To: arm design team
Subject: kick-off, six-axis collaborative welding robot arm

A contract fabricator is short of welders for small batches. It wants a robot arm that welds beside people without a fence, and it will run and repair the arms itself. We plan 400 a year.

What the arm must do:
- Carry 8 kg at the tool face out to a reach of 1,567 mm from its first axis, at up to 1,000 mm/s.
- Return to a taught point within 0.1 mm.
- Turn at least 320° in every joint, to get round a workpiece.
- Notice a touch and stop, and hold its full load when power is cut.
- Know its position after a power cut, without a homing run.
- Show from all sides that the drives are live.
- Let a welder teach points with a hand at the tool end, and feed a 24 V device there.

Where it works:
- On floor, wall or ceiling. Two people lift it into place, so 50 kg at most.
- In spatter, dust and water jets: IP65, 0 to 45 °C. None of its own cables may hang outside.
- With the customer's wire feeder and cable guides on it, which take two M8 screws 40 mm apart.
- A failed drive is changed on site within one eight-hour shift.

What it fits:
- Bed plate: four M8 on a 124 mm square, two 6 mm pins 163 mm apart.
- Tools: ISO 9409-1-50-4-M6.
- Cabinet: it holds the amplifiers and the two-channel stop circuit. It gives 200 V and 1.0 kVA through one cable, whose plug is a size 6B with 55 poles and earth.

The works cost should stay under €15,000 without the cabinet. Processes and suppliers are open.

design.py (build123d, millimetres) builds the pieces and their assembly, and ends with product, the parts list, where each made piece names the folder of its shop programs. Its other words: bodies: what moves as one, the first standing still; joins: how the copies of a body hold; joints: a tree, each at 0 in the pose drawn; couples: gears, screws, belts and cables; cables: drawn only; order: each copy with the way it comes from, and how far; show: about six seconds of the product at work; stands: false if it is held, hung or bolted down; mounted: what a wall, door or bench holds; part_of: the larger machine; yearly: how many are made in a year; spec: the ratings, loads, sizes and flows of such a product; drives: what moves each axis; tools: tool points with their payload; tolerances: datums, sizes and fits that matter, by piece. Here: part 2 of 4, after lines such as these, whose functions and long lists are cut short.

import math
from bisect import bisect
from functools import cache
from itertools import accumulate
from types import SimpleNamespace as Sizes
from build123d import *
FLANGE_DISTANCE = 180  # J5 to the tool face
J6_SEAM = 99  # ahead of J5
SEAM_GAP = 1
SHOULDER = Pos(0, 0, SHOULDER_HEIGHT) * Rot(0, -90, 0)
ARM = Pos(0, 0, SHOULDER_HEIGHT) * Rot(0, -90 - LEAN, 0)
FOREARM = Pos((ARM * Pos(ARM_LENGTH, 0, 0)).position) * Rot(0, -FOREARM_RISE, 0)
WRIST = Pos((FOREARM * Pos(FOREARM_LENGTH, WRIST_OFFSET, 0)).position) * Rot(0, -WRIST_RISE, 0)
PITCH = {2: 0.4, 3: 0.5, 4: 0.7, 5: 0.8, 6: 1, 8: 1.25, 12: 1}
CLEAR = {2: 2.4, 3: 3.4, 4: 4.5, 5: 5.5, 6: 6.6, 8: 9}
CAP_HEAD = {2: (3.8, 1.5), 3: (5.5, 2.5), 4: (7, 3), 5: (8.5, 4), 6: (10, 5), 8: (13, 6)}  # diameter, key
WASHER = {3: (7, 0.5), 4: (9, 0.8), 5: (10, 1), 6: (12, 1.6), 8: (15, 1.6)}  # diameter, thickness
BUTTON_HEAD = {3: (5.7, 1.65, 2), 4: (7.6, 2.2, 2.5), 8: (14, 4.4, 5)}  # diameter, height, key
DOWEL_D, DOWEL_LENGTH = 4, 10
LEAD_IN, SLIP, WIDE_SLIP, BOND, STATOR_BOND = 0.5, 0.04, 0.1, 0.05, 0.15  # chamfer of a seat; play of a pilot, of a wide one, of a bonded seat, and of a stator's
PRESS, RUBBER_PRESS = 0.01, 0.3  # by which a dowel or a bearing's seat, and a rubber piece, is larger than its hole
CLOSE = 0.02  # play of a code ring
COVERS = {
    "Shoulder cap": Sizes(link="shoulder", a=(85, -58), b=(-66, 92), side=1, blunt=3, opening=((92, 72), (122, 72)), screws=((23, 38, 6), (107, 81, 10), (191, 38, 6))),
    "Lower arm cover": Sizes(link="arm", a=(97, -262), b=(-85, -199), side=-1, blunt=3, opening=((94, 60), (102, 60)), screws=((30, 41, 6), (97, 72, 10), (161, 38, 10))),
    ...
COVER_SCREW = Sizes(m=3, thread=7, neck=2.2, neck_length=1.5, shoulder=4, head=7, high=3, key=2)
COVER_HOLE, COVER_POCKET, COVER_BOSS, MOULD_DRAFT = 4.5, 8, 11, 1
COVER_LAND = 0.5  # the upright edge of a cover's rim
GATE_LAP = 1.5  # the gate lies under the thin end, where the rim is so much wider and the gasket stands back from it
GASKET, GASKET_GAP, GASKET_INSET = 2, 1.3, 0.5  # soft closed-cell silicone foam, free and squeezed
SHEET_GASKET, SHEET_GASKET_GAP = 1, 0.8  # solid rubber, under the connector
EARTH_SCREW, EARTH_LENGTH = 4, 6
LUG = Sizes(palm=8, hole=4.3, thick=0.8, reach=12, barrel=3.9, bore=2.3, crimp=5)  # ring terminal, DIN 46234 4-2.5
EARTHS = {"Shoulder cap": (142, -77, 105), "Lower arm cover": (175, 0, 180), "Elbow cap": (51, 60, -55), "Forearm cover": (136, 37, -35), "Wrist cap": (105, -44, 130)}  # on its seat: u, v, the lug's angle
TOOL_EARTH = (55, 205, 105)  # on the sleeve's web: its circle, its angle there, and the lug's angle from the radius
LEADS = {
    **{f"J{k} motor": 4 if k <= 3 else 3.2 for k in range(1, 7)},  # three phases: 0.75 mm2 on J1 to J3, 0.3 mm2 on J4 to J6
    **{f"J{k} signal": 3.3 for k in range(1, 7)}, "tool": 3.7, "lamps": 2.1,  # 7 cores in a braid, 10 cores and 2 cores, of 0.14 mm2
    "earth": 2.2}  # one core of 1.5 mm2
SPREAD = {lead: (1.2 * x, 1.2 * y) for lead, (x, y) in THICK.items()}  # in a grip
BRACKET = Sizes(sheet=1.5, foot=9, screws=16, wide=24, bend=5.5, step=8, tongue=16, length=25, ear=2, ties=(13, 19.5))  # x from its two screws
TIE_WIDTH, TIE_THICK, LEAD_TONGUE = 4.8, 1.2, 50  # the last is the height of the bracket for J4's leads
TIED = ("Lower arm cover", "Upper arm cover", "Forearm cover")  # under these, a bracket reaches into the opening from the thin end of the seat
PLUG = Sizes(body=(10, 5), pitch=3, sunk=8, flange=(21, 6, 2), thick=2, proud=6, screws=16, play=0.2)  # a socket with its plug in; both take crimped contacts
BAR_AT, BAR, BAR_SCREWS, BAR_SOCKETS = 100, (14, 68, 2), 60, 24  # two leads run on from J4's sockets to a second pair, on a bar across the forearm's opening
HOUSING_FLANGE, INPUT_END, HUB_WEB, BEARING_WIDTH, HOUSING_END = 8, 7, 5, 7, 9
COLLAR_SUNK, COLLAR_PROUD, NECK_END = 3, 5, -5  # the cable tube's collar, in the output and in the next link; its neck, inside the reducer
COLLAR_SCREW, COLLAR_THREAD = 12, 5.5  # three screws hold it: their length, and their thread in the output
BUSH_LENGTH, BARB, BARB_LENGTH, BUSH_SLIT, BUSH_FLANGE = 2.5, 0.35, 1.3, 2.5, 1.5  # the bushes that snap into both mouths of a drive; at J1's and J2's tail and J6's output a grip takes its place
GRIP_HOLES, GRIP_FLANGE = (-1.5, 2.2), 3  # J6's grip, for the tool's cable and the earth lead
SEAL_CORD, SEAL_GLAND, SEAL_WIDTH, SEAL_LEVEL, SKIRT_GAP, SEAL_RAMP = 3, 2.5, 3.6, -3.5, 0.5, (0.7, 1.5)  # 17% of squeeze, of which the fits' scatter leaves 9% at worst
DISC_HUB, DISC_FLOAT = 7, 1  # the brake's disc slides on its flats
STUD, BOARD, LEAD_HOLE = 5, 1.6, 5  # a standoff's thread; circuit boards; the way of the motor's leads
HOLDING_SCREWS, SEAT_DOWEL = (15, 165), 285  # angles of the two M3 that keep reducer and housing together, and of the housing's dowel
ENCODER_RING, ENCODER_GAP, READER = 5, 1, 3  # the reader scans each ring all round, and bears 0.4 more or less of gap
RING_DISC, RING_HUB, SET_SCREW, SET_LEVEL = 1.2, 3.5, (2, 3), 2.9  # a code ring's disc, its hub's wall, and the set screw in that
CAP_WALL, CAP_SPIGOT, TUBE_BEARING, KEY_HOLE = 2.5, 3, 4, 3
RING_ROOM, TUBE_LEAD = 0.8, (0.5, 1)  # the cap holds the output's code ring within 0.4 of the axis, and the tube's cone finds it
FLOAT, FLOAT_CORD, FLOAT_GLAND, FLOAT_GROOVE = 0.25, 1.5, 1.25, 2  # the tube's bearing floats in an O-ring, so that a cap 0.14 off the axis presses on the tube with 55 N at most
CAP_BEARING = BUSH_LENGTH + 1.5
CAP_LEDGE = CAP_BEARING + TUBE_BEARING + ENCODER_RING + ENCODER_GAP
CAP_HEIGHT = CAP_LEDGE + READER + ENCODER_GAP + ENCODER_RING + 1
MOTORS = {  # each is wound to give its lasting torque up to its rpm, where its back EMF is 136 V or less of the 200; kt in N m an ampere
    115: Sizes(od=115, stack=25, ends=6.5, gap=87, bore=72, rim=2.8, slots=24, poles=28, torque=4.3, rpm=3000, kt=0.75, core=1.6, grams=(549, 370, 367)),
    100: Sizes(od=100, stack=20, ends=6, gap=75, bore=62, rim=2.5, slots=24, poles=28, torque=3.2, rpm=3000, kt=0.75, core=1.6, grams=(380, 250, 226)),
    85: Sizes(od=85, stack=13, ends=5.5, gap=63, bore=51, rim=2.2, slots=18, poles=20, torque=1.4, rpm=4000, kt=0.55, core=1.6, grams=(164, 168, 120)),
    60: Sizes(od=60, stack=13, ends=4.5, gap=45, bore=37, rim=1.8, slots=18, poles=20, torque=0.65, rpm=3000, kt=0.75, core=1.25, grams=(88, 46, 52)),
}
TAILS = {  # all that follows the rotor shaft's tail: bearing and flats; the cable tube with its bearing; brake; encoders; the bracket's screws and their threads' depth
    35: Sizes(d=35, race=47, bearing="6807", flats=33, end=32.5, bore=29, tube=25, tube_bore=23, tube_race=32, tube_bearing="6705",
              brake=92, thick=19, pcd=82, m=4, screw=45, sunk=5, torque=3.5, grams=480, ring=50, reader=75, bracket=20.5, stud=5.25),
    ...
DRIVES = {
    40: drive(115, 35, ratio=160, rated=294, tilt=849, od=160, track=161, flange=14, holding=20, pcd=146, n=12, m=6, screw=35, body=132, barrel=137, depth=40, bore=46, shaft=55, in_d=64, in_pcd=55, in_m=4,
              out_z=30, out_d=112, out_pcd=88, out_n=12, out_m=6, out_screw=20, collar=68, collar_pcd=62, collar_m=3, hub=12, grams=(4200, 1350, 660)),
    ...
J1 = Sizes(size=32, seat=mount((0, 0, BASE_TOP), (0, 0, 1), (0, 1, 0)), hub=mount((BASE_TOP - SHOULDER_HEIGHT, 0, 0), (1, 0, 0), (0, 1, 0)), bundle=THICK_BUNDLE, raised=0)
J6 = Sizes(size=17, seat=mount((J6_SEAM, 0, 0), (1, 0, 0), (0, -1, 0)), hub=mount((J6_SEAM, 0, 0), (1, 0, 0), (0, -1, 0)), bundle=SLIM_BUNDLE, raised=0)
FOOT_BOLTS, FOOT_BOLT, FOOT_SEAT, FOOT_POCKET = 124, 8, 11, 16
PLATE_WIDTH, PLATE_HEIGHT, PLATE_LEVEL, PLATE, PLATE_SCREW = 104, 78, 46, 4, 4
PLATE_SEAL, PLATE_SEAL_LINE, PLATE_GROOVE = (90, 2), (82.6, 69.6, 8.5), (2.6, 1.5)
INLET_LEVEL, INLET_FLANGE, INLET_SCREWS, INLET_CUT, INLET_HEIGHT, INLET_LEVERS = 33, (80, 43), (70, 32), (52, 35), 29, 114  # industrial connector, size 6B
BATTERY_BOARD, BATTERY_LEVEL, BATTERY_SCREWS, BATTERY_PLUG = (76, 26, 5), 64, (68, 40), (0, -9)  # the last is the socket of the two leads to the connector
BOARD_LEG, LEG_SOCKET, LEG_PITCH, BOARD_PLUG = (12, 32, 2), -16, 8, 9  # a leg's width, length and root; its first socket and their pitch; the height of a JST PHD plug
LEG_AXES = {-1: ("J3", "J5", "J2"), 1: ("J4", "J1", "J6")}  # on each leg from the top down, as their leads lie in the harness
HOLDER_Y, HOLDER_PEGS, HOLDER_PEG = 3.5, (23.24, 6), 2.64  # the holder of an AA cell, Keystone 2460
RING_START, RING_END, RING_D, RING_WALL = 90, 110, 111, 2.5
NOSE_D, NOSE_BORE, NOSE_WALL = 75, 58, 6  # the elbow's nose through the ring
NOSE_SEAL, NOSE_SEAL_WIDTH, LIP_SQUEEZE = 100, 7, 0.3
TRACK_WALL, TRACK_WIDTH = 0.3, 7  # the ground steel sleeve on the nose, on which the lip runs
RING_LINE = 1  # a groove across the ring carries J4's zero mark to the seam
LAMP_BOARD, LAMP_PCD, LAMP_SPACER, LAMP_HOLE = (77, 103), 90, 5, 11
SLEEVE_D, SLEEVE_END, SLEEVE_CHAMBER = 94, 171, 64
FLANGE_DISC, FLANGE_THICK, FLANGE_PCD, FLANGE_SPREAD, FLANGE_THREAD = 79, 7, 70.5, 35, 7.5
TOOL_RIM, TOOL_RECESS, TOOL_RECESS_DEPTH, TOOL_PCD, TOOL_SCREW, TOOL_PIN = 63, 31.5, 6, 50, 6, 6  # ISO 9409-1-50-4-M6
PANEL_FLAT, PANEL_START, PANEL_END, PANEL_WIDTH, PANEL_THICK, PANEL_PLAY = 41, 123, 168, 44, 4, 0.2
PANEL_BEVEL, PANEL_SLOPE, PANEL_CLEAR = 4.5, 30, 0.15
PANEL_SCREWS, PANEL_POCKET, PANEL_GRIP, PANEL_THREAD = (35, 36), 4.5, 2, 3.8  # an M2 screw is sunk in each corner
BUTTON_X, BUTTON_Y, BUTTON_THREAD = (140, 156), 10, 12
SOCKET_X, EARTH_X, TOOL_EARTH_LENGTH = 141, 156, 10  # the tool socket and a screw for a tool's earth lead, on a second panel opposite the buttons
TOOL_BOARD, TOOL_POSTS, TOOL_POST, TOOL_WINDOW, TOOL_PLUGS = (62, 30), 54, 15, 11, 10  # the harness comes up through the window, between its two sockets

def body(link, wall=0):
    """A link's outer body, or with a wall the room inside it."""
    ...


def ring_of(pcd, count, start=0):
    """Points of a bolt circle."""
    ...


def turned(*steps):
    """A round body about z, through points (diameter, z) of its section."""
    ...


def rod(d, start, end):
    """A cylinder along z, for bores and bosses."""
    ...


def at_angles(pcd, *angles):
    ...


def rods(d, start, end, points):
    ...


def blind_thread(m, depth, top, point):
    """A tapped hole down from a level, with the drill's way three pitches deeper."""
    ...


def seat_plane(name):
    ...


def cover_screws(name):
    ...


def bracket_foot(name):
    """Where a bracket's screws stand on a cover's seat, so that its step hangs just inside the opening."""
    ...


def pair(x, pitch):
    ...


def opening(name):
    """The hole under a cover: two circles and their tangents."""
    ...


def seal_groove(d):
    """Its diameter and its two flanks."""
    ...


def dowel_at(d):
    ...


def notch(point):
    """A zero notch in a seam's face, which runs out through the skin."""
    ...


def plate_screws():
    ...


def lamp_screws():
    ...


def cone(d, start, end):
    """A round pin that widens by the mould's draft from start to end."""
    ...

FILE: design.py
def rim_line(name, level, inset, count):
    """Evenly spaced points (u, v) along one half of a link's outline at a level over a cover's seat, moved in by an inset."""
    plane = seat_plane(name).offset(level)
    rim = plane.to_local_coords(plane * Face.make_rect(700, 300) & body(COVERS[name].link)).wires()[0]
    points = []
    for k in range(count + 1):
        point, way = rim @ (k / (2 * count)), rim % (k / (2 * count))
        inward = Vector(-way.Y, way.X) * math.copysign(1, way.X * -point.Y - way.Y * (COVERS[name].opening[0][0] - point.X)) * inset
        points.append((point.X + inward.X, abs(point.Y + inward.Y) * (0 < k < count)))
    return points


@cache
def make_gasket(name, arcs=10):
    """Its edge follows the cover's rim in arcs, a little inside it."""
    points = rim_line(name, COVER_LAND, GASKET_INSET, 2 * arcs)
    with BuildPart() as gasket:
        with BuildSketch():
            with BuildLine():
                for k in range(0, 2 * arcs, 2):
                    ThreePointArc(*points[k:k + 3])
                mirror(about=Plane.XZ)
            make_face()
            with Locations((COVERS[name].blunt + GATE_LAP + GASKET_INSET, 0)):
                Rectangle(300, 300, align=(Align.MIN, Align.CENTER), mode=Mode.INTERSECT)
            add(opening(name), mode=Mode.SUBTRACT)
            with Locations(*[screw[:2] for screw in cover_screws(name)]):
                Circle((COVER_SCREW.shoulder - RUBBER_PRESS) / 2, mode=Mode.SUBTRACT)  # seals round the screw's shoulder
            if name in TIED:  # a notch for the bracket's foot
                with Locations((bracket_foot(name) - BRACKET.foot / 2 - 1, 0)):
                    RectangleRounded(2 * BRACKET.foot + 6, BRACKET.wide + 2, 2, align=(Align.MIN, Align.CENTER), mode=Mode.SUBTRACT)
            if name == "Forearm cover":  # and for the bar
                with Locations((BAR_AT, 0)):
                    RectangleRounded(BAR[0] + 2, BAR[1] + 2, BAR[2] + 1, mode=Mode.SUBTRACT)
            if name in EARTHS:  # a notch for the earth lug
                with Locations(Location(EARTHS[name][:2], EARTHS[name][2])):
                    SlotCenterPoint((LUG.reach, 0), (0, 0), LUG.palm + 1.5, mode=Mode.SUBTRACT)
        extrude(amount=GASKET, dir=(0, 0, 1))
    return gasket.part


# ---------------------------------------------------------------- made pieces of a drive, in the drive's coordinates
def brake_screws(tail):
    return ring_of(tail.pcd, 4, 45)


def reader_screws(tail):
    return ring_of(tail.reader - 4.5, 3, 60)


def lead_way(tail):
    """The motor's leads have a passage of their own, away from the encoder."""
    return (0, tail.pcd / 2)


def signal_way(tail):
    """The passage of the brake's and the reader's leads, which opens into the reader's seat."""
    return (0, -tail.reader / 2 - 2)


def housing_outline(size):
    """The motor housing's outside, from the spigot of its closed end to the flange's face."""
    d, c = DRIVES[size], LEAD_IN
    slim, barrel, step = d.motor.od + 6, d.barrel - (WIDE_SLIP if d.barrel > 100 else SLIP), -d.depth - 4
    rise, shoulder = (barrel - slim) / 2, d.end + CAP_SPIGOT
    rim, ramp = SEAL_RAMP if d.track > d.od else (c, c)
    return [(d.tail.brake - 2 * c, d.end), (d.tail.brake, d.end + c), (d.tail.brake, shoulder), (slim - 2, shoulder), (slim, shoulder + 1), (slim, step - rise), (barrel, step),
            (barrel, -HOUSING_FLANGE), (d.track - 2 * c, -HOUSING_FLANGE), (d.track, c - HOUSING_FLANGE), (d.track, -ramp), (d.track - 2 * rim, 0)]


def housing_bore(size):
    """Its inside, from the mouth: seats of reducer, stator and tail bearing."""
    d, c = DRIVES[size], LEAD_IN
    stator, race, ledge, lip = d.motor.od + STATOR_BOND, d.tail.race, -d.depth - 0.5, d.floor - BEARING_WIDTH - 0.5
    return [(d.body + 2 * c, 0), (d.body, -c), (d.body, ledge), (stator + 2 * c, ledge), (stator, ledge - c), (stator, d.stack_foot), (d.motor.od - 2, d.stack_foot),
            (d.motor.od - 2, d.floor), (race + 2 * c, d.floor), (race, d.floor - c), (race, lip), (race - 3, lip), (race - 3, d.end)]


@cache
def make_motor_housing(size):
    d = DRIVES[size]
    with BuildPart() as housing:
        add(turned(*housing_outline(size), *housing_bore(size)))
        with PolarLocations(d.pcd / 2, d.n):
            Hole(CLEAR[d.m] / 2, HOUSING_FLANGE)
        with Locations(*at_angles(d.pcd, *HOLDING_SCREWS)):
            Hole(1.5, HOUSING_FLANGE)
        with Locations(*at_angles(d.pcd, SEAT_DOWEL)):
            Hole(DOWEL_D / 2, HOUSING_FLANGE)
        with Locations(Plane.XY.offset(d.floor)):
            with Locations(*brake_screws(d.tail)):
                Hole(d.tail.m / 2, HOUSING_END)
            with Locations(lead_way(d.tail)):
                Hole(LEAD_HOLE / 2, HOUSING_END)
    return housing.part


def shaft_outline(size):
    """The rotor shaft's outside, from its tail: seats of encoder ring, brake and bearing, and rotor."""
    d, c = DRIVES[size], 0.3
    t, seat, hub, ring = d.tail, d.motor.bore - BOND, d.stack_foot - 2, d.reader + READER + ENCODER_GAP
    shoulder = min(t.d + 3, d.in_pcd - shaft_pocket(d) - 0.3)
    return [(t.end - 2 * c, ring), (t.end, ring + c), (t.end, ring + ENCODER_RING), (t.d - 2 * c, ring + ENCODER_RING), (t.d + PRESS, ring + ENCODER_RING + c), (t.d + PRESS, d.floor), (shoulder, d.floor),
            (shoulder, hub), (seat - 2 * c, hub), (seat, hub + c), (seat, d.stack_top + 2), (d.motor.bore + 3, d.stack_top + 2), (d.motor.bore + 3, -d.depth - 1)]


def shaft_bore(size):
    """Its inside, from the cup that centres on the reducer's input."""
    d = DRIVES[size]
    return [(d.in_d + 2 * LEAD_IN, -d.depth - 1), (d.in_d, -d.depth - 1 - LEAD_IN), (d.in_d, d.input), (d.tail.bore, d.input), (d.tail.bore, shaft_outline(size)[0][1])]


def shaft_pocket(d):
    return {3: 6, 4: 8}[d.in_m]


def flats_end(d):
    return d.brake_back + DISC_HUB + DISC_FLOAT


@cache
def make_rotor_shaft(size):
    d = DRIVES[size]
    with BuildPart() as shaft:
        add(turned(*shaft_outline(size), *shaft_bore(size)))
        add(rods(CLEAR[d.in_m], d.stack_foot, d.input + 1, ring_of(d.in_pcd, 6)), mode=Mode.SUBTRACT)
        add(rods(shaft_pocket(d), d.stack_foot - 2, d.input - HUB_WEB, ring_of(d.in_pcd, 6)), mode=Mode.SUBTRACT)
        with BuildSketch(Plane.XY.offset(flats_end(d))):  # two flats drive the brake's disc
            with GridLocations(0, d.tail.flats + 4, 1, 2):
                Rectangle(d.tail.d, 4)
        extrude(amount=-20, mode=Mode.SUBTRACT)
    return shaft.part


def collar_outline(size):
    """From the end of the neck, which runs clear inside the reducer's hollow shaft."""
    d, c = DRIVES[size], LEAD_IN
    low, top, neck = d.out_z - COLLAR_SUNK, d.out_z + COLLAR_PROUD, min(d.bore - 1, d.tail.tube + 5)
    return [(neck - 0.6, NECK_END), (neck, NECK_END + 0.3), (neck, low), (d.collar - SLIP - 2 * c, low), (d.collar - SLIP, low + c), (d.collar - SLIP, top - c), (d.collar - SLIP - 2 * c, top)]


def bush_seat(tail):
    return tail.tube - 1


def collar_bore(size):
    """From the tube's side: the tube's seat, and the seat of the cable bush."""
    d = DRIVES[size]
    top, seat, mouth = d.out_z + COLLAR_PROUD, d.tail.tube + BOND, bush_seat(d.tail)
    return [(seat + 2 * LEAD_IN, NECK_END), (seat, NECK_END + LEAD_IN), (seat, top - BUSH_LENGTH), (mouth, top - BUSH_LENGTH), (mouth, top - LEAD_IN), (mouth + 2 * LEAD_IN, top)]


def collar_screws(d):
    return ring_of(d.collar_pcd, 3, 90)


@cache
def make_tube_collar(size):
    """Holds the cable tube on the output, and is the pilot of the next link."""
    d = DRIVES[size]
    with BuildPart() as collar:
        add(turned(*collar_outline(size), *collar_bore(size)[::-1]))
        with Locations((0, 0, d.out_z + COLLAR_PROUD)):
            with Locations(*collar_screws(d)):
                Hole(CLEAR[d.collar_m] / 2, COLLAR_PROUD + COLLAR_SUNK)
    return collar.part


def tube_top(d):
    return d.out_z + COLLAR_PROUD - BUSH_LENGTH - BARB_LENGTH - 0.5


def tube_outline(size):
    """From its tail, whose cone leads it into code ring and bearing."""
    d = DRIVES[size]
    return [(d.tail.tube - 2 * TUBE_LEAD[0], d.tube_end), (d.tail.tube, d.tube_end + TUBE_LEAD[1]), (d.tail.tube, tube_top(d))]


@cache
def make_cable_tube(size):
    d = DRIVES[size]
    return turned(*tube_outline(size), (d.tail.tube_bore, tube_top(d)), (d.tail.tube_bore, d.tube_end))


def cap_outline(tail):
    """The tail cap's outside, from its mouth."""
    t, c = TAILS[tail], LEAD_IN
    od, top = t.brake + 2 * CAP_WALL, CAP_HEIGHT + t.thick + CAP_SPIGOT - 0.5
    return [(od - 2 * c, top), (od, top - c), (od, c), (od - 2 * c, 0)]


def cap_pilot(tail):
    return tail.brake + (WIDE_SLIP if tail.brake > 80 else SLIP)


def cap_bore(tail):
    """Its inside, from the mouth: the pilot on housing and brake, and the seats of reader, code ring, bearing and bush."""
    t, c = TAILS[tail], LEAD_IN
    top, pilot, reader, room, race, floor = cap_outline(tail)[0][1], cap_pilot(t), t.reader + SLIP, t.ring + RING_ROOM, t.tube_race + 2 * FLOAT, CAP_BEARING + TUBE_BEARING
    return [(pilot + 2 * c, top), (pilot, top - c), (pilot, CAP_HEIGHT), (reader + 0.6, CAP_HEIGHT), (reader, CAP_HEIGHT - 0.3), (reader, CAP_LEDGE), (room, CAP_LEDGE), (room, floor),
            (race + 0.6, floor), (race, floor - 0.3), (race, CAP_BEARING), (t.tube_race - 2, CAP_BEARING), (t.tube_race - 2, BUSH_LENGTH), (bush_seat(t), BUSH_LENGTH), (bush_seat(t), c), (bush_seat(t) + 2 * c, 0)]


def socket_screws(*middles):
    return [(x + side * PLUG.screws / 2, y) for x, y in middles for side in (1, -1)]


def socket_cut():
    """The slot that takes a socket, and behind it the cores, which spread there to its contacts."""
    return PLUG.body[0] + PLUG.play, PLUG.body[1] + PLUG.play


def float_groove(tail):
    """The groove of the O-ring round the tube's bearing: its diameter and its two flanks."""
    middle = CAP_BEARING + TUBE_BEARING / 2
    return tail.tube_race + 2 * FLOAT_GLAND, middle - FLOAT_GROOVE / 2, middle + FLOAT_GROOVE / 2


SOCKET_THREAD, KEY_LEVEL = 3.6, CAP_LEDGE - ENCODER_GAP - SET_LEVEL  # the depth for a socket's screws; the key's way to the output ring


@cache
def make_tail_cap(tail):
    t = TAILS[tail]
    ways, back = (lead_way(t), signal_way(t)), Plane((0, 0, 0), (1, 0, 0), (0, 0, -1))
    with BuildPart() as cap:
        add(turned(*cap_outline(tail), *cap_bore(tail)[::-1]))
        add(rod(*float_groove(t)), mode=Mode.SUBTRACT)
        add(rods(CLEAR[t.m], 0, CAP_HEIGHT, brake_screws(t)) + rods(CAP_HEAD[t.m][0] + 0.5, 0, t.sunk, brake_screws(t)) + rods(CLEAR[2], 0, CAP_LEDGE, reader_screws(t)), mode=Mode.SUBTRACT)
        with BuildSketch():
            with Locations(*ways):
                SlotOverall(*socket_cut())
        extrude(amount=CAP_HEIGHT, mode=Mode.SUBTRACT)
        for m, depth, points in ((2, SOCKET_THREAD, socket_screws(*ways)), (3, t.stud, pair(t.bracket, BRACKET.screws))):
            add([back * blind_thread(m, depth, 0, (x, -y)) for x, y in points], mode=Mode.SUBTRACT)
        add(Plane.YZ * rods(KEY_HOLE, t.ring / 2 - 2, t.brake, [(0, KEY_LEVEL)])[0], mode=Mode.SUBTRACT)
    return cap.part


# ---------------------------------------------------------------- what holds the harness
def bracket_plan(extra=0):
    """A bracket from above; with what its step takes up, its blank. Ears at the tongue's end keep the ties on."""
    b = BRACKET
    with BuildSketch() as plan:
        RectangleRounded(b.foot, b.wide, 2)
        Rectangle(b.length + extra - 1, b.tongue, align=(Align.MIN, Align.CENTER))
        with Locations((b.length + extra, 0)):
            RectangleRounded(b.ear, b.tongue + 2 * b.ear, 0.8, align=(Align.MAX, Align.CENTER))
        with Locations(*pair(0, b.screws)):
            Circle(CLEAR[3] / 2, mode=Mode.SUBTRACT)
    return plan.sketch


@cache
def make_harness_bracket():
    """A stepped tongue, to which the bundle is tied; both bends have a radius of one thickness."""
    b, t = BRACKET, BRACKET.sheet
    web, top = b.bend + t, b.step + t
    with BuildPart() as bracket:
        with BuildSketch(Plane.XZ) as side:
            Polygon((-b.foot, 0), (web + t, 0), (web + t, b.step), (b.length + 1, b.step), (b.length + 1, top), (web, top), (web, t), (-b.foot, t), align=None)
            for corner, radius in (((web, t), t), ((web + t, b.step), t), ((web + t, 0), 2 * t), ((web, top), 2 * t)):
                fillet(side.vertices().sort_by_distance((*corner, 0))[0], radius)
        extrude(amount=b.wide, both=True)
        extrude(bracket_plan(), amount=top, mode=Mode.INTERSECT)
    return bracket.part


@cache
def make_lead_bracket():
    """An upright tongue on J4's tail, to which its two leads are tied; the bend has a radius of one thickness."""
    b, t = BRACKET, BRACKET.sheet
    web = b.bend + t
    with BuildPart() as bracket:
        with BuildSketch(Plane.XZ) as side:
            Polygon((0, 0), (web + t, 0), (web + t, LEAD_TONGUE - 1), (web, LEAD_TONGUE - 1), (web, t), (0, t), align=None)
            for corner, radius in (((web, t), t), ((web + t, 0), 2 * t)):
                fillet(side.vertices().sort_by_distance((*corner, 0))[0], radius)
        extrude(amount=b.tongue / 2, both=True)
        with BuildSketch():
            RectangleRounded(b.foot, b.wide, 2)
        extrude(amount=t)
        with BuildSketch(Plane.YZ.offset(web)):
            with Locations((0, LEAD_TONGUE)):
                RectangleRounded(b.tongue + 2 * b.ear, b.ear, 0.8, align=(Align.CENTER, Align.MAX))
        extrude(amount=t)
        with Locations(*pair(0, b.screws)):
            Hole(CLEAR[3] / 2)
    return bracket.part


def bar_sockets():
    return [(side * BAR_SOCKETS / 2, 0) for side in (1, -1)]


def bar_blank():
    with BuildSketch() as blank:
        RectangleRounded(BAR[1], BAR[0], BAR[2])
        with Locations(*bar_sockets()):
            SlotOverall(*socket_cut(), mode=Mode.SUBTRACT)
        with GridLocations(BAR_SCREWS, 0, 2, 1):
            Circle(CLEAR[3] / 2, mode=Mode.SUBTRACT)
    return blank.sketch


@cache
def make_socket_bar():
    with BuildPart() as bar:
        extrude(bar_blank(), amount=BRACKET.sheet)
        with Locations(*socket_screws(*bar_sockets())):
            Hole(1)
    return bar.part


@cache
def make_cable_tie(bundle):
    """Drawn tight round a tongue, whose face is z = 0, and the bundle on it."""
    half, t, r = BRACKET.tongue / 2, BRACKET.sheet, bundle / 2
    touch = math.pi / 2 - 2 * math.atan(r / half)  # where the strap leaves the bundle, up from its widest line
    y, z = r * math.cos(touch), r + r * math.sin(touch)
    with BuildSketch(Plane.YZ) as inside:
        with BuildLine():
            Polyline((-y, z), (-half, 0), (-half, -t), (half, -t), (half, 0), (y, z))
            ThreePointArc((y, z), (0, bundle), (-y, z))
        make_face()
    with BuildPart() as tie:
        extrude(offset(inside.sketch, TIE_THICK), amount=TIE_WIDTH / 2, both=True)
        with Locations((0, half + 0.5, -t / 2)):
            Box(TIE_WIDTH + 1, 4, 4.5, align=(Align.CENTER, Align.MIN, Align.CENTER))  # its lock
        extrude(inside.sketch, amount=TIE_WIDTH, both=True, mode=Mode.SUBTRACT)
    return tie.part


# ---------------------------------------------------------------- bought pieces of a drive: no teeth, balls, springs or inner seals
def gear_sizes(size):
    """Inside the reducer: the teeth's circle and their two ends; the rollers' diameter, circle and level."""
    d = DRIVES[size]
    return Sizes(teeth=round(size * 2.54), low=-round(0.7 * d.depth), high=-round(0.3 * d.depth), roller=round(0.13 * d.out_d) / 2, circle=d.out_d + 0.5, level=d.out_z / 2 + 1)


def race(size, d):
    """The V of a crossed roller race in a face of diameter d, from below."""
    g = gear_sizes(size)
    reach = g.roller / math.sqrt(2) + 0.05
    return [(d, g.level - reach + 0.25), (g.circle + math.copysign(2 * reach, d - g.circle), g.level), (d, g.level + reach - 0.25)]

@cache
def make_circular_spline(size):
    """The reducer's case, with the ring gear and the outer race of the output bearing."""
    d, g = DRIVES[size], gear_sizes(size)
    room = g.teeth + 6
    with BuildPart() as case:
        add(turned((d.shaft + 0.4, -d.depth), (d.body - 1.6, -d.depth), (d.body, 0.8 - d.depth), (d.body, 0), (d.od, 0), (d.od, d.flange - 0.8), (d.od - 1.6, d.flange), (d.body, d.flange), (d.body, d.out_z - 1.8),
                   (d.body - 1.6, d.out_z - 1), (d.out_d + 1, d.out_z - 1), *race(size, d.out_d + 1)[::-1], (d.out_d + 1, 1.5), (room, 1.5), (room, g.high), (g.teeth + 1.4, g.high),
                   (g.teeth + 1.4, g.low), (room, g.low), (room, g.low - 2), (d.shaft + 0.4, g.low - 2)))
        with Locations((0, 0, d.flange)):
            with PolarLocations(d.pcd / 2, d.n):
                Hole(CLEAR[d.m] / 2, d.flange)
            with Locations(*at_angles(d.pcd, *HOLDING_SCREWS)):
                Hole(CLEAR[3] / 2, d.flange)
    return case.part


@cache
def make_crossed_rollers(size):
    g = gear_sizes(size)
    count = 2 * int(math.pi * g.circle / g.roller / 3.6)
    roller = rod(g.roller, -0.42 * g.roller, 0.42 * g.roller)
    return Part([Rot(0, 0, 360 * k / count) * Pos(g.circle / 2, 0, g.level) * Rot(0, 45 * (-1) ** k, 0) * roller for k in range(count)])


def output_thread(d):
    return d.out_screw - d.hub + 1.5


@cache
def make_output_ring(size):
    """The reducer's output, with the inner race."""
    d = DRIVES[size]
    with BuildPart() as ring:
        add(turned((d.shaft + 0.4, 2), (d.out_d, 2), *race(size, d.out_d), (d.out_d, d.out_z - 0.5), (d.out_d - 1, d.out_z), (d.collar, d.out_z),
                   (d.collar, d.out_z - COLLAR_SUNK), (d.shaft + 0.4, d.out_z - COLLAR_SUNK)))
        with Locations((0, 0, d.out_z)):
            with PolarLocations(d.out_pcd / 2, d.out_n):
                Hole(d.out_m / 2, output_thread(d))
            with Locations(*dowel_at(d)):
                Hole(DOWEL_D / 2 + 0.05, DOWEL_LENGTH / 2 + 0.5)
            with Locations(*collar_screws(d)):
                Hole(d.collar_m / 2, COLLAR_SUNK + COLLAR_THREAD)
    return ring.part


@cache
def make_flexspline(size):
    d, g = DRIVES[size], gear_sizes(size)
    return turned((d.shaft + 3, 2), (g.teeth, 2), (g.teeth, g.high), (g.teeth + 1, g.high), (g.teeth + 1, g.low), (g.teeth - 1.6, g.low), (g.teeth - 1.6, 0.5), (d.shaft + 3, 0.5))


@cache
def make_wave_generator(size):
    """The cam with its thin bearing, on the reducer's hollow input shaft."""
    d, g = DRIVES[size], gear_sizes(size)
    top, cam, middle = d.out_z - COLLAR_SUNK - 1, g.teeth - 2, (g.low + g.high) / 2
    with BuildPart() as shaft:
        add(turned((d.bore, d.input), (d.in_d - 0.62, d.input), (d.in_d - 0.02, d.input + 0.3), (d.in_d - 0.02, -d.depth - 0.4), (d.shaft, -d.depth - 0.4), (d.shaft, middle - 2), (0.8 * cam, middle - 2),
                   (0.8 * cam, g.low + 1), (cam, g.low + 1), (cam, g.high - 1), (0.8 * cam, g.high - 1), (0.8 * cam, middle + 2), (d.shaft, middle + 2), (d.shaft, top), (d.bore, top)))
        add(rods(d.in_m, d.input, d.input + 6, ring_of(d.in_pcd, 6)), mode=Mode.SUBTRACT)
    return shaft.part


@cache
def make_stator(size):
    """A frameless motor's pieces stand on the foot of the lamination stack."""
    m = MOTORS[size]
    with BuildPart() as stack:
        with BuildSketch():
            Circle(m.od / 2)
            Circle(m.gap / 2, mode=Mode.SUBTRACT)
            with PolarLocations(m.gap / 2, m.slots):
                Rectangle(2.4, 1.2, mode=Mode.SUBTRACT)
        extrude(amount=m.stack)
        chamfer(stack.edges().filter_by(GeomType.CIRCLE).filter_by(lambda edge: edge.radius > m.od / 2 - 1), 0.3)
    return stack.part


@cache
def make_windings(size):
    m = MOTORS[size]
    outer, inner, c = m.od - 2 * m.rim, m.gap + 2.6, 0.3 * m.ends
    with BuildPart() as windings:
        for foot, way in ((0, -1), (m.stack, 1)):
            add(turned((inner, foot), (outer, foot), (outer, foot + way * (m.ends - c)), (outer - 2 * c, foot + way * m.ends), (inner + 2 * c, foot + way * m.ends), (inner, foot + way * (m.ends - c))))
        with Locations((0, 0, -m.ends), (0, 0, m.stack + m.ends)):
            with PolarLocations((outer + inner) / 4, m.slots):
                Box((outer - inner) / 2 + 2, 1, 1.5 * m.ends, mode=Mode.SUBTRACT)  # between the coils
        with Locations((0, m.gap / 2, -m.ends)):
            Box(6, 10, 1.5, align=(Align.CENTER, Align.CENTER, Align.MIN))  # the tab where the three leads leave
    return windings.part


@cache
def make_rotor(size):
    m = MOTORS[size]
    with BuildPart() as rotor:
        with BuildSketch(Plane.XY.offset(-2)):
            Circle(m.gap / 2 - 0.6)
            Circle(m.bore / 2, mode=Mode.SUBTRACT)
            with PolarLocations(m.gap / 2 - 0.6, m.poles):
                Rectangle(3.6, 0.5, mode=Mode.SUBTRACT)  # between the magnets
        extrude(amount=m.stack + 4)
        chamfer(rotor.edges().filter_by(GeomType.CIRCLE).filter_by(lambda edge: edge.radius < m.bore / 2 + 1), 0.3)
    return rotor.part


def bearing_ring(bore, race, width, split, outer):
    """The row of balls is a ridge on the inner ring, which runs in the outer ring's groove."""
    c, play = 0.3, 0.1 * outer
    row = [(split + play, 0), (split + play, width / 4), (split + play + (race - split) / 3, width / 2), (split + play, 0.75 * width), (split + play, width)]
    if outer:
        return turned((race - 2 * c, 0), (race, c), (race, width - c), (race - 2 * c, width), *row[::-1])
    return turned((bore, c), (bore + 2 * c, 0), *row, (bore + 2 * c, width), (bore, width - c))


@cache
def make_bearing_ring(tail, outer):
    t = TAILS[tail]
    return bearing_ring(t.d, t.race, BEARING_WIDTH, t.d + 3.8, outer)


@cache
def make_tube_bearing_ring(tail, outer):
    t = TAILS[tail]
    return bearing_ring(t.tube, t.tube_race, TUBE_BEARING, t.tube + 2.6, outer)


@cache
def make_brake_body(tail):
    """Coil, armature and back plate, with the slot in which the disc runs; its back is on z = 0."""
    t = TAILS[tail]
    bore, slot = t.d + 10, t.pcd - 7
    with BuildPart() as brake:
        add(turned((bore, 0), (t.brake, 0), (t.brake, 6.5), (t.brake - 1, 6.5), (t.brake - 1, 7), (t.brake, 7), (t.brake, t.thick), (t.race - 3, t.thick), (t.race - 3, t.thick - 1),
                   (bore, t.thick - 1), (bore, 4.9), (slot, 4.9), (slot, 2.1), (bore, 2.1)))
        add(rods(CLEAR[t.m], 0, t.thick, brake_screws(t)) + rods(LEAD_HOLE - 1, 0, t.thick, [lead_way(t)]), mode=Mode.SUBTRACT)
    return brake.part


@cache
def make_brake_disc(tail):
    t = TAILS[tail]
    with BuildPart() as disc:
        add(turned((0, 0.5), (t.d + 8, 0.5), (t.d + 8, 2.25), (t.pcd - 8, 2.25), (t.pcd - 8, 4.75), (t.d + 8, 4.75), (t.d + 8, DISC_HUB), (0, DISC_HUB)))
        with BuildSketch():
            Circle(t.d / 2 + 0.05)
            Rectangle(t.d + 1, t.flats + 0.1, mode=Mode.INTERSECT)
        extrude(amount=DISC_HUB, mode=Mode.SUBTRACT)
    return disc.part


def ring_shaft(tail, output):
    return tail.tube if output else tail.end


@cache
def make_encoder_ring(tail, output):
    """A hub with an inductive code ring, whose coded face is on z = 0; its nose stops on a shoulder or on the bearing's inner ring."""
    t = TAILS[tail]
    bore = ring_shaft(t, output) + CLOSE
    hub, top = bore + 2 * RING_HUB, ENCODER_RING
    with BuildPart() as ring:
        add(turned((bore, 0.3), (bore + 0.6, 0), (t.ring, 0), (t.ring, RING_DISC), (hub, RING_DISC), (hub, top - 0.4), (bore + 2, top - 0.4), (bore + 2, top), (bore + 0.4, top), (bore, top - 0.2)))
        add(Plane.YZ * rods(SET_SCREW[0], 0, hub / 2 + 0.1, [(0, SET_LEVEL)])[0], mode=Mode.SUBTRACT)
    return ring.part


@cache
def make_encoder_reader(tail):
    """A board potted in a steel carrier, with coils all round on both faces; its back is on z = 0."""
    t = TAILS[tail]
    with BuildPart() as reader:
        add(turned((t.tube + 2, 0), (t.reader - 0.6, 0), (t.reader, 0.3), (t.reader, READER), (t.tube + 2, READER)))
        with Locations(*reader_screws(t)):
            Hole(1)
    return reader.part


def bush_bore(tail):
    return tail.tube - 3


def barbed(tail, bore, shank, flange):
    """A bush whose flange lies on z = 0, and whose barb catches behind the mouth of collar or cap."""
    barb, catch, end = bush_seat(tail) + 2 * BARB, -BUSH_LENGTH - 0.1, -BUSH_LENGTH - BARB_LENGTH
    return turned((bore, end), (bush_seat(tail) - 0.4, end), (barb, catch - 0.3), (barb, catch), (shank, catch), (shank, 0), (tail.tube + 4, 0), (tail.tube + 4, flange), (bore, flange))


@cache
def make_cable_bush(tail):
    """Its round lip keeps the twisting harness off the tube's edge; the slit lets it close to snap in."""
    t = TAILS[tail]
    with BuildPart() as bush:
        add(barbed(t, bush_bore(t), bush_seat(t) - 0.1, BUSH_FLANGE))
        fillet(bush.faces().sort_by(Axis.Z)[-1].inner_wires()[0].edges(), 1.4)
        Box(t.tube, BUSH_SLIT, 10, align=(Align.MAX, Align.CENTER, Align.CENTER), mode=Mode.SUBTRACT)
    return bush.part


@cache
def make_cable_grip():
    """Of rubber, which the collar squeezes onto the cables: J6's twist stops here, short of the tool board's plugs."""
    t = DRIVES[J6.size].tail
    with BuildPart() as grip:
        add(barbed(t, 0, bush_seat(t) + RUBBER_PRESS, GRIP_FLANGE))
        for x, lead in zip(GRIP_HOLES, ("tool", "earth")):
            with Locations((x, 0)):
                Hole(LEADS[lead] / 2)
    return grip.part


@cache
def make_tail_grip():
    """Of rubber, with a slit hole for each cable: the twist of J1 and J2 stops here, so that the close bend behind their tails lies still."""
    t = DRIVES[J1.size].tail
    with BuildPart() as grip:
        add(barbed(t, 0, bush_seat(t) + RUBBER_PRESS, BUSH_FLANGE))
        for lead, point in SPREAD.items():
            if "J1" not in lead:
                with Locations(point):
                    Hole(LEADS[lead] / 2)
    return grip.part


@cache
def make_socket(key):
    """A flanged socket with its latched plug in, on z = 0. The place of the latch keys it."""
    with BuildPart() as socket:
        with BuildSketch():
            RectangleRounded(*PLUG.flange)
            with GridLocations(PLUG.screws, 0, 2, 1):
                Circle(CLEAR[2] / 2, mode=Mode.SUBTRACT)
        extrude(amount=PLUG.thick)
        with BuildSketch(Plane.XY.offset(-PLUG.sunk)):
            SlotOverall(*PLUG.body)
        extrude(amount=PLUG.sunk + PLUG.proud)
        with Locations((key, 0, PLUG.thick)):
            Box(2.5, PLUG.flange[1] / 2, 3, align=(Align.CENTER, Align.MIN, Align.MIN))
    return socket.part


@cache
def make_o_ring(bore, cord):
    """At its free size; its middle plane is z = 0."""
    with BuildPart() as ring:
        Torus((bore + cord) / 2, cord / 2)
    return ring.part


@cache
def make_seal_track():
    bore, track = NOSE_D - 4 * PRESS, NOSE_D + 2 * TRACK_WALL
    return turned((bore, 0), (track, 0), (track, TRACK_WIDTH - 0.6), (track - 0.4, TRACK_WIDTH), (bore, TRACK_WIDTH))


@cache
def make_nose_seal():
    """Its back lies on z = 0, and its lip looks out of the forearm."""
    seat, lip, width = NOSE_SEAL + RUBBER_PRESS, NOSE_D + 2 * (TRACK_WALL - LIP_SQUEEZE), NOSE_SEAL_WIDTH
    across = lambda share: seat + share * (lip - seat)
    return turned((seat, 0), (across(0.8), 0), (lip, 0.7 * width), (lip, 0.8 * width), (across(0.9), 0.9 * width), (across(0.75), 0.9 * width), (across(0.55), 0.35 * width),
                  (across(0.25), 0.35 * width), (across(0.25), width), (seat, width))


# ---------------------------------------------------------------- standard parts
def screw_with(m, length, head, key):
    top = max(z for _, z in head)
    with BuildPart() as screw:
        add(turned((0, -length), (0.8 * m, -length), (m, 0.1 * m - length), (m, 0), *head, (0, top)))
        with BuildSketch(Plane.XY.offset(top)):
            RegularPolygon(key / 2, 6, major_radius=False)
        extrude(amount=-0.55 * top, mode=Mode.SUBTRACT)
    return screw.part


@cache
def make_cap_screw(m, length):
    d, key = CAP_HEAD[m]
    return screw_with(m, length, [(d, 0), (d, 0.9 * m), (0.9 * d, m)], key)


@cache
def make_hub_screw(m, length):
    """A cap screw with its captive washer, which lies on z = 0."""
    (d, key), (washer, thick) = CAP_HEAD[m], WASHER[m]
    return screw_with(m, length - thick, [(washer, 0), (washer, thick), (d, thick), (d, thick + 0.9 * m), (0.9 * d, thick + m)], key)


@cache
def make_cover_screw(length):
    """A shoulder screw, whose shoulder ends on z = 0."""
    s = COVER_SCREW
    with BuildPart() as screw:
        add(Pos(0, 0, length) * screw_with(s.shoulder, length, [(s.head, 0), (s.head, 0.9 * s.high), (0.92 * s.head, s.high)], s.key))
        add(turned((0, -s.thread), (0.8 * s.m, -s.thread), (s.m, 0.1 * s.m - s.thread), (s.m, -s.neck_length), (s.neck, -s.neck_length), (s.neck, 0), (s.shoulder, 0), (s.shoulder, 1), (0, 1)))
    return screw.part


@cache
def make_set_screw():
    m, length = SET_SCREW
    with BuildPart() as screw:
        add(turned((0, -length), (m / 2, -length), (m, m / 4 - length), (m, 0), (0, 0)))
        with BuildSketch():
            RegularPolygon(0.45, 6, major_radius=False)
        extrude(amount=-1.2, mode=Mode.SUBTRACT)
    return screw.part


def make_foot_bolt():
    return make_hub_screw(FOOT_BOLT, FOOT_SEAT + WASHER[FOOT_BOLT][1])  # without its end in the cell's bed


@cache
def make_button_screw(m, length):
    d, high, key = BUTTON_HEAD[m]
    return screw_with(m, length, [(d, 0), (d, 0.15 * high), (0.9 * d, 0.45 * high), (0.72 * d, 0.78 * high), (0.45 * d, high)], key)


@cache
def make_standoff(length):
    with BuildPart() as standoff:
        with BuildSketch():
            RegularPolygon(5.5 / 2, 6, major_radius=False)
        extrude(amount=length)
        add(rod(3, -STUD, 0))
        with Locations((0, 0, length)):
            Hole(1.5, 6)
    return standoff.part


@cache
def make_spacer():
    return turned((3.2, 0), (6, 0), (6, LAMP_SPACER), (3.2, LAMP_SPACER))


@cache
def make_dowel():
    return turned((0, 0), (DOWEL_D - 0.8, 0), (DOWEL_D + PRESS, 0.6), (DOWEL_D + PRESS, DOWEL_LENGTH - 0.6), (DOWEL_D - 0.8, DOWEL_LENGTH), (0, DOWEL_LENGTH))


@cache
def make_earth_lug():
    """Its palm lies on z = 0, and the lead leaves along x."""
    with BuildPart() as lug:
        with BuildSketch():
            Circle(LUG.palm / 2)
            Rectangle(LUG.reach - LUG.crimp + 1, LUG.barrel - 0.4, align=(Align.MIN, Align.CENTER))
            Circle(LUG.hole / 2, mode=Mode.SUBTRACT)
        extrude(amount=LUG.thick)
        with BuildSketch(Plane.YZ.offset(LUG.reach)):
            with Locations((0, LUG.barrel / 2 + 0.1)):
                Circle(LUG.barrel / 2)
                Circle(LUG.bore / 2, mode=Mode.SUBTRACT)
        extrude(amount=-LUG.crimp)
    return lug.part


# ---------------------------------------------------------------- the base's connector plate, on the box's face
def inlet_screws():
    return [(x * INLET_SCREWS[0] / 2, INLET_LEVEL - PLATE_LEVEL + y * INLET_SCREWS[1] / 2) for x in (1, -1) for y in (1, -1)]


def board_screws():
    return [(x * BATTERY_SCREWS[0] / 2, y) for y in (0, -BATTERY_SCREWS[1]) for x in (1, -1)]


def leg_sockets():
    """Where each axis's signal lead plugs into the battery board."""
    return {name: (side * (BATTERY_BOARD[0] - BOARD_LEG[0]) / 2, LEG_SOCKET - k * LEG_PITCH) for side, names in LEG_AXES.items() for k, name in enumerate(names)}


def battery_screws():
    return [(x, y + BATTERY_LEVEL - PLATE_LEVEL) for x, y in board_screws()]


def plate_cut():
    with BuildSketch() as sketch:
        RectangleRounded(PLATE_WIDTH, PLATE_HEIGHT, 4)
        with Locations(*plate_screws()):
            Circle(CLEAR[PLATE_SCREW] / 2, mode=Mode.SUBTRACT)
        with Locations((0, INLET_LEVEL - PLATE_LEVEL)):
            RectangleRounded(*INLET_CUT, 2, mode=Mode.SUBTRACT)
    return sketch.sketch


@cache
def make_connector_plate():
    with BuildPart() as plate:
        extrude(plate_cut(), amount=PLATE)
        with Locations(*inlet_screws()):
            Hole(2)
        with Locations(*battery_screws()):
            Hole(1.5)
    return plate.part


@cache
def make_plate_seal():
    """An O-ring as it lies in its groove; its middle plane is z = 0."""
    line = RectangleRounded(*PLATE_SEAL_LINE).wire()
    with BuildPart() as ring:
        with BuildSketch(Plane(line @ 0, z_dir=line % 0)):
            Circle(PLATE_SEAL[1] / 2)
        sweep(path=line)
    return ring.part


INLET_FOOT, INLET_BACK = 5.2, 12  # its flange's thickness, and its insert behind that


@cache
def make_connector_gasket():
    with BuildPart() as gasket:
        with BuildSketch():
            RectangleRounded(*INLET_FLANGE, 4)
            RectangleRounded(*INLET_CUT, 2, mode=Mode.SUBTRACT)
            with GridLocations(*INLET_SCREWS, 2, 2):
                Circle(CLEAR[4] / 2, mode=Mode.SUBTRACT)
        extrude(amount=SHEET_GASKET)
    return gasket.part


@cache
def make_inlet():
    """The bulkhead housing of an industrial connector, size 6B, with its insert and two levers."""
    with BuildPart() as inlet:
        with BuildSketch():
            RectangleRounded(*INLET_FLANGE, 4)
            with GridLocations(*INLET_SCREWS, 2, 2):
                Circle(CLEAR[4] / 2, mode=Mode.SUBTRACT)
        extrude(amount=INLET_FOOT)
        with BuildSketch():
            RectangleRounded(60, INLET_FLANGE[1] - 1, 5)
        extrude(amount=INLET_HEIGHT)
        with BuildSketch(Plane.XY.offset(INLET_HEIGHT)):
            RectangleRounded(INLET_CUT[0], INLET_CUT[1], 3)
        extrude(amount=-12, mode=Mode.SUBTRACT)
        with BuildSketch(Plane.XY.offset(INLET_HEIGHT - 12)):
            with GridLocations(4.2, 5.5, 11, 5):
                Rectangle(1.4, 1.4)
        extrude(amount=8)
        with BuildSketch():
            RectangleRounded(INLET_CUT[0] - 2, INLET_CUT[1] - 1, 3)
        extrude(amount=-INLET_BACK)
    tip = INLET_LEVERS / 2
    with BuildPart() as levers:
        with BuildSketch(Plane.XZ):
            for side in (1, -1):
                Polygon(*[(side * x, z) for x, z in ((20, 12), (tip - 6, 20), (tip, 33), (tip - 5, 35), (tip - 12, 26), (20, 20))][::side], align=None)
        extrude(amount=INLET_FLANGE[1] / 2 + 2, both=True)
        Box(INLET_LEVERS - 22, INLET_FLANGE[1] - 2, 80, mode=Mode.SUBTRACT)
    return inlet.part + levers.part


@cache
def make_battery_board():
    (width, height, corner), (leg, length, root) = BATTERY_BOARD, BOARD_LEG
    with BuildPart() as board:
        with BuildSketch() as outline:
            with Locations((0, -length / 2)):
                Rectangle(width, height + length)
            with Locations((0, -(height + length) / 2)):
                Rectangle(width - 2 * leg, length, mode=Mode.SUBTRACT)
            fillet(outline.vertices().group_by(Axis.Y)[1], root)
            tips, *_, top = outline.vertices().group_by(Axis.Y)
            fillet([*tips, *top], corner)
            with Locations(*board_screws()):
                Circle(1.6, mode=Mode.SUBTRACT)
            with Locations(*[(side * HOLDER_PEGS[0], HOLDER_Y - side * HOLDER_PEGS[1]) for side in (1, -1)]):
                Circle(HOLDER_PEG / 2, mode=Mode.SUBTRACT)
        extrude(amount=BOARD)
    return board.part


# ---------------------------------------------------------------- light ring, on the elbow's front face
@cache
def light_ring_outside():
    height = RING_END - RING_START
    with BuildPart() as ring:
        add(cone(RING_D - 2 * height * math.tan(math.radians(MOULD_DRAFT)), height, 0))
        fillet(ring.edges().filter_by(GeomType.CIRCLE).sort_by(Axis.Z)[-1], 2)
        add(Pos(-RING_D / 2, 0) * cone(RING_LINE, -1, height), mode=Mode.SUBTRACT)
    return ring.part


@cache
def light_ring_room():
    height, lean = RING_END - RING_START, 2 * math.tan(math.radians(MOULD_DRAFT))
    inner, roof = RING_D - 2 * RING_WALL, height - RING_WALL
    with BuildPart() as room:
        add(cone(inner - lean * roof, roof, -1))
        fillet(room.edges().filter_by(GeomType.CIRCLE).sort_by(Axis.Z)[-1], 0.8)
        add(cone(NOSE_D + 0.6, height, 0))
    return room.part


@cache
def make_light_ring():
    with BuildPart() as ring:
        add(light_ring_outside())
        add(light_ring_room(), mode=Mode.SUBTRACT)
    return ring.part


@cache
def make_lamp_board():
    with BuildPart() as board:
        with BuildSketch():
            Circle(LAMP_BOARD[1] / 2)
            Circle(LAMP_BOARD[0] / 2, mode=Mode.SUBTRACT)
            with Locations(*lamp_screws()):
                Circle(1.6, mode=Mode.SUBTRACT)
        extrude(amount=BOARD)
    return board.part


# ---------------------------------------------------------------- tool end, with z along J6 from J5, and y toward the buttons
TOOL = WRIST * Plane((0, 0, 0), (0, 1, 0), (1, 0, 0)).location
J6_SEAT = J6_SEAM + HOUSING_FLANGE
WEB_FRONT = J6_SEAT + DRIVES[J6.size].out_z
WEB_BACK = WEB_FRONT + DRIVES[J6.size].hub
FLANGE_SEAT = SLEEVE_END - FLANGE_THICK
PANEL = Plane((0, PANEL_FLAT, 0), (0, 0, 1), (0, 1, 0))
SOCKET = Plane((0, -PANEL_FLAT, 0), (0, 0, 1), (0, -1, 0))
SLEEVE_SEAM, SLEEVE_MARK = Plane((0, 0, J6_SEAM + SEAM_GAP), (1, 0, 0), (0, 0, -1)), (-SLEEVE_D / 2, 0)


def sleeve_outline():
    start = J6_SEAM + SEAM_GAP
    return [(SLEEVE_D - 1, start), (SLEEVE_D, start + 0.5), (SLEEVE_D, SLEEVE_END - 1.5), (SLEEVE_D - 3, SLEEVE_END)]


def sleeve_skirt():
    """From the wrist's side: the skirt, room for the reducer, and the pilot."""
    d, start = DRIVES[J6.size], J6_SEAM + SEAM_GAP
    skirt, step = d.track + 2 * SKIRT_GAP, J6_SEAT + d.flange + d.m + 1.5
    return [(skirt + 2 * LEAD_IN, start), (skirt, start + LEAD_IN), (skirt, step), (d.body + 4, step), (d.body + 4, WEB_FRONT), (d.collar + 2 * LEAD_IN, WEB_FRONT), (d.collar, WEB_FRONT + LEAD_IN), (d.collar, WEB_BACK)]


def sleeve_chamber():
    return [(FLANGE_DISC + 2 * LEAD_IN, SLEEVE_END), (FLANGE_DISC, SLEEVE_END - LEAD_IN), (FLANGE_DISC, FLANGE_SEAT), (SLEEVE_CHAMBER, FLANGE_SEAT), (SLEEVE_CHAMBER, WEB_BACK)]


def flange_screws():
    return [point for start in (-FLANGE_SPREAD, 0, FLANGE_SPREAD) for point in ring_of(FLANGE_PCD, 2, start)]


def buttons():
    return [(x, side * BUTTON_Y) for x in BUTTON_X for side in (1, -1)]


BUTTON_HOLES, SOCKET_HOLES = {BUTTON_THREAD: buttons()}, {BUTTON_THREAD: [(SOCKET_X, 0)], EARTH_SCREW: [(EARTH_X, 0)]}  # by their thread in the sleeve


def panel_screws():
    return [point for side in (1, -1) for point in pair((PANEL_START + PANEL_END + side * PANEL_SCREWS[0]) / 2, PANEL_SCREWS[1])]


def sleeve_dowel():
    return [(-x, -y) for x, y in dowel_at(DRIVES[J6.size])]


def flange_dowel():
    return ring_of(FLANGE_PCD, 1, FLANGE_SPREAD / 2)


@cache
def make_tool_sleeve():
    d = DRIVES[J6.size]
    with BuildPart() as sleeve:
        add(turned(*sleeve_outline(), *sleeve_chamber(), *sleeve_skirt()[::-1]))
        groove, low, high = seal_groove(d)
        add(rod(groove, J6_SEAT + low, J6_SEAT + high), mode=Mode.SUBTRACT)
        add(SLEEVE_SEAM * notch(SLEEVE_MARK), mode=Mode.SUBTRACT)
        with Locations((0, 0, WEB_BACK)):
            for points, hole in ((ring_of(d.out_pcd, d.out_n), CLEAR[d.out_m]), (sleeve_dowel(), DOWEL_D), (ring_of(TOOL_POSTS, 2), 3), (at_angles(*TOOL_EARTH[:2]), EARTH_SCREW)):
                with Locations(*points):
                    Hole(hole / 2, d.hub)
        add([blind_thread(3, FLANGE_THREAD, FLANGE_SEAT, point) for point in flange_screws()], mode=Mode.SUBTRACT)
        add(rods(DOWEL_D, FLANGE_SEAT - DOWEL_LENGTH / 2, FLANGE_SEAT, flange_dowel()), mode=Mode.SUBTRACT)
        for plane, holes in ((PANEL, BUTTON_HOLES), (SOCKET, SOCKET_HOLES)):
            with BuildSketch(plane):
                with Locations(((PANEL_START + PANEL_END) / 2, 0)):
                    Rectangle(PANEL_END - PANEL_START, SLEEVE_D)
            extrude(amount=10, mode=Mode.SUBTRACT)
            for m, points in holes.items():
                with Locations(plane):
                    with Locations(*points):
                        Hole(m / 2, 16)
            add([plane * blind_thread(2, PANEL_THREAD, 0, point) for point in panel_screws()], mode=Mode.SUBTRACT)
    return sleeve.part


def flange_outline():
    c = LEAD_IN
    return [(TOOL_RIM - 2, FLANGE_DISTANCE), (TOOL_RIM, FLANGE_DISTANCE - 1), (TOOL_RIM, SLEEVE_END), (FLANGE_DISC - SLIP, SLEEVE_END), (FLANGE_DISC - SLIP, FLANGE_SEAT + c), (FLANGE_DISC - SLIP - 2 * c, FLANGE_SEAT)]


def flange_recess():
    return [(TOOL_RECESS + 2 * LEAD_IN, FLANGE_DISTANCE), (TOOL_RECESS, FLANGE_DISTANCE - LEAD_IN), (TOOL_RECESS, FLANGE_DISTANCE - TOOL_RECESS_DEPTH), (0, FLANGE_DISTANCE - TOOL_RECESS_DEPTH)]


FLANGE_POCKET, FLANGE_SINK, TOOL_THREAD, TOOL_PIN_DEPTH = 6, 3.2, 9, 7


@cache
def make_tool_flange():
    with BuildPart() as flange:
        add(turned(*flange_outline(), (0, FLANGE_SEAT), *flange_recess()[::-1]))
        with Locations((0, 0, SLEEVE_END)):
            with Locations(*flange_screws()):
                CounterBoreHole(CLEAR[3] / 2, FLANGE_POCKET / 2, FLANGE_SINK, FLANGE_THICK)
            with Locations(*flange_dowel()):
                Hole(DOWEL_D / 2 + 0.05, FLANGE_THICK)
        add([blind_thread(TOOL_SCREW, TOOL_THREAD, FLANGE_DISTANCE, point) for point in ring_of(TOOL_PCD, 4, 45)], mode=Mode.SUBTRACT)
        with Locations((0, TOOL_PCD / 2, FLANGE_DISTANCE)):
            Hole(TOOL_PIN / 2, TOOL_PIN_DEPTH)
    return flange.part


def panel_with(holes):
    """On one of the sleeve's flats, with x along the tool."""
    half, low = PANEL_WIDTH / 2, PANEL_THICK - PANEL_BEVEL * math.tan(math.radians(PANEL_SLOPE))
    with BuildPart() as panel:
        with BuildSketch(Plane.YZ.offset(PANEL_START + PANEL_PLAY)):
            Polygon((-half, 0), (half, 0), (half, low), (half - PANEL_BEVEL, PANEL_THICK), (PANEL_BEVEL - half, PANEL_THICK), (-half, low), align=None)
        extrude(amount=PANEL_END - PANEL_START - 2 * PANEL_PLAY)
        for m, points in holes.items():
            with Locations(*points):
                Hole(m / 2 + PANEL_CLEAR)
        with Locations((0, 0, PANEL_THICK)):
            with Locations(*panel_screws()):
                CounterBoreHole(CLEAR[2] / 2, PANEL_POCKET / 2, PANEL_THICK - PANEL_GRIP)
    return panel.part


@cache
def make_button_panel():
    return panel_with(BUTTON_HOLES)


@cache
def make_socket_panel():
    return panel_with(SOCKET_HOLES)


BUTTON_LENGTH = 18


@cache
def make_button():
    with BuildPart() as button:
        add(turned((0, -BUTTON_LENGTH), (9, -BUTTON_LENGTH), (9, -12), (BUTTON_THREAD, -12), (BUTTON_THREAD, 0), (14, 0), (14, 0.8), (12.5, 1.6), (10.5, 1.6), (10.5, 3.6), (0, 3.6)))
        fillet(button.edges().filter_by(GeomType.CIRCLE).sort_by(Axis.Z)[-1], 1.5)
    return button.part


SOCKET_LENGTH = 14


@cache
def make_tool_socket():
    """An M12 socket under its screw cap."""
    with BuildPart() as socket:
        add(turned((0, -SOCKET_LENGTH), (9, -SOCKET_LENGTH), (9, -10), (BUTTON_THREAD, -10), (BUTTON_THREAD, 0), (15, 0), (15, 2.5), (18, 2.5), (18, 13), (0, 13)))
        fillet(socket.edges().filter_by(GeomType.CIRCLE).sort_by(Axis.Z)[-1], 2.5)
    return socket.part


@cache
def make_tool_board():
    with BuildPart() as board:
        with BuildSketch():
            Circle(TOOL_BOARD[0] / 2)
            Rectangle(TOOL_BOARD[0] + 2, TOOL_BOARD[1], mode=Mode.INTERSECT)
            Circle(TOOL_WINDOW / 2, mode=Mode.SUBTRACT)
            with Locations(*ring_of(TOOL_POSTS, 2)):
                Circle(1.6, mode=Mode.SUBTRACT)
        extrude(amount=BOARD)
    return board.part


# ---------------------------------------------------------------- where each copy stands, on which body, and in which order
PIECES, PLACES, BODIES, JOINS = {}, {}, {"base": []}, []
FRAMES = {"base": Location(), "shoulder": SHOULDER, "upper arm": ARM, "elbow": FOREARM, "forearm": FOREARM, "wrist": WRIST, "tool": WRIST}
WHITE, BRONZE, FLIP = "#eef0ec paint", "#6e5646 anodised aluminium", Rot(180, 0, 0)


def made(name, material, finish, **more):
    PIECES[name] = {"folder": name.lower().replace(" ", "_"), "material": material, "finish": finish, **more}
    return name


def bought(name, sold_as, material=None, finish=None, grams=None, **more):
    PIECES[name] = {key: value for key, value in dict(bought=sold_as, material=material, finish=finish, grams=grams, **more).items() if value}
    return name


def threads(m, start, end, points=((0, 0),), male=False):
    return [{"male": male, "d": m, "pitch": PITCH[m], "from": [x, y, start], "to": [x, y, end]} for x, y in points]


def cap_screw(m, length):
    return bought(f"Cap screw M{m}x{length}", f"ISO4762 M{m}x{length} with locking patch")

def button_screw(m, length):
    return bought(f"Button screw M{m}x{length}", f"ISO7380 M{m}x{length} with locking patch")


def hub_screw(m, length):
    return bought(f"Hub screw M{m}x{length}", f"cap screw M{m} x {length} with hardened captive washer, ISO 10644, class 12.9, with locking patch", "alloy steel", "blackened steel",
                  threads=threads(m, 0, WASHER[m][1] - length, male=True))


def cover_screw(length):
    s = COVER_SCREW
    return bought(f"Cover screw {s.shoulder}x{length}", f"shoulder screw {s.shoulder} x {length}, M{s.m}, 12.9, with locking patch", "alloy steel 12.9", "zinc steel",
                  threads=threads(s.m, -s.neck_length, -s.thread, male=True))


def o_ring(name, bore, cord):
    return bought(name, f"ORING {bore}x{cord}", "rubber NBR", "black rubber")


def standoff(length):
    return bought(f"Standoff M3x{length}", f"hexagon standoff M3 x {length} + {STUD}, male and female, with locking patch", "free-cutting steel", "zinc steel",
                  threads=threads(3, 0, -STUD, male=True) + threads(3, length, length - 6))


DOWEL = bought("Dowel", f"ISO2338 {DOWEL_D}x{DOWEL_LENGTH}")
RING_SCREW = bought("Set screw", f"ISO4026 M{SET_SCREW[0]}x{SET_SCREW[1]} with locking patch")
SOCKETS = (bought("Motor socket", "keyed flange socket with latching plug, 3 poles, 300 V, 10 A", "PA6", "white plastic", 3),
           bought("Signal socket", "keyed flange socket with latching plug, 8 poles, 50 V, 2 A", "PA6", "black plastic", 3))


def fit(piece, body, place, points=((0, 0),), turn=Location()):
    """Copies of a piece on a body, at points of a place; gives their names."""
    names = []
    for point in points:
        PLACES.setdefault(piece, []).append(place * Pos(*point) * turn)
        names.append(f"{piece}-{len(PLACES[piece])}")
    BODIES.setdefault(body, []).extend(names)
    return names


def xyz(vector):
    return [round(v, 5) for v in vector]


def put(names, place=None, way=1, travel=40):
    """A step of the order: the copies come down the place's z axis, or up it."""
    return {"put": names, "from": xyz(Plane(place).z_dir * way), "travel": travel} if place else {"put": names}


def sockets(link, face, points):
    """A drive's motor socket and signal socket, screwed to a face; gives their places and their steps."""
    places = [face * Pos(*point) for point in points]
    return places, [put([fit(piece, link, place)[0] for piece, place in zip(SOCKETS, places)], face),
                    put([copy for place in places for copy in fit(cap_screw(2, 5), link, place * Pos(0, 0, PLUG.thick), socket_screws((0, 0)))], face)]


def tie_on(bracket, link, tongue, bundle):
    """Two ties round a bracket's tongue, whose face is the place's z = 0, and the bundle on it."""
    piece = bought(f"Cable tie {round(bundle)}", f"cable tie {TIE_WIDTH} wide, heat stabilised, round a bundle of {round(bundle)}", "PA6", "black plastic")
    ties = fit(piece, link, tongue, [(x, 0) for x in BRACKET.ties])
    JOINS.extend([tie, *bracket, "tie"] for tie in ties)
    return {"put": ties, "in_place": "tied"}


def screw_down(bracket, link, foot, through=None):
    return [put(bracket, through or foot), put(fit(button_screw(3, 6), link, foot * Pos(0, 0, BRACKET.sheet), pair(0, BRACKET.screws)), foot)]


def anchor(link, foot, bundle, hanging=False, through=None):
    """A bracket with its screws on a face, and two ties; on a cover's seat it is turned over, and its tongue hangs in the opening."""
    at = foot * Pos(0, 0, BRACKET.sheet) * FLIP if hanging else foot
    bracket = fit(made("Harness bracket", "stainless steel 304", "stainless steel"), link, at)
    return [*screw_down(bracket, link, foot, through), tie_on(bracket, link, at * Pos(0, 0, BRACKET.step + BRACKET.sheet), bundle)]
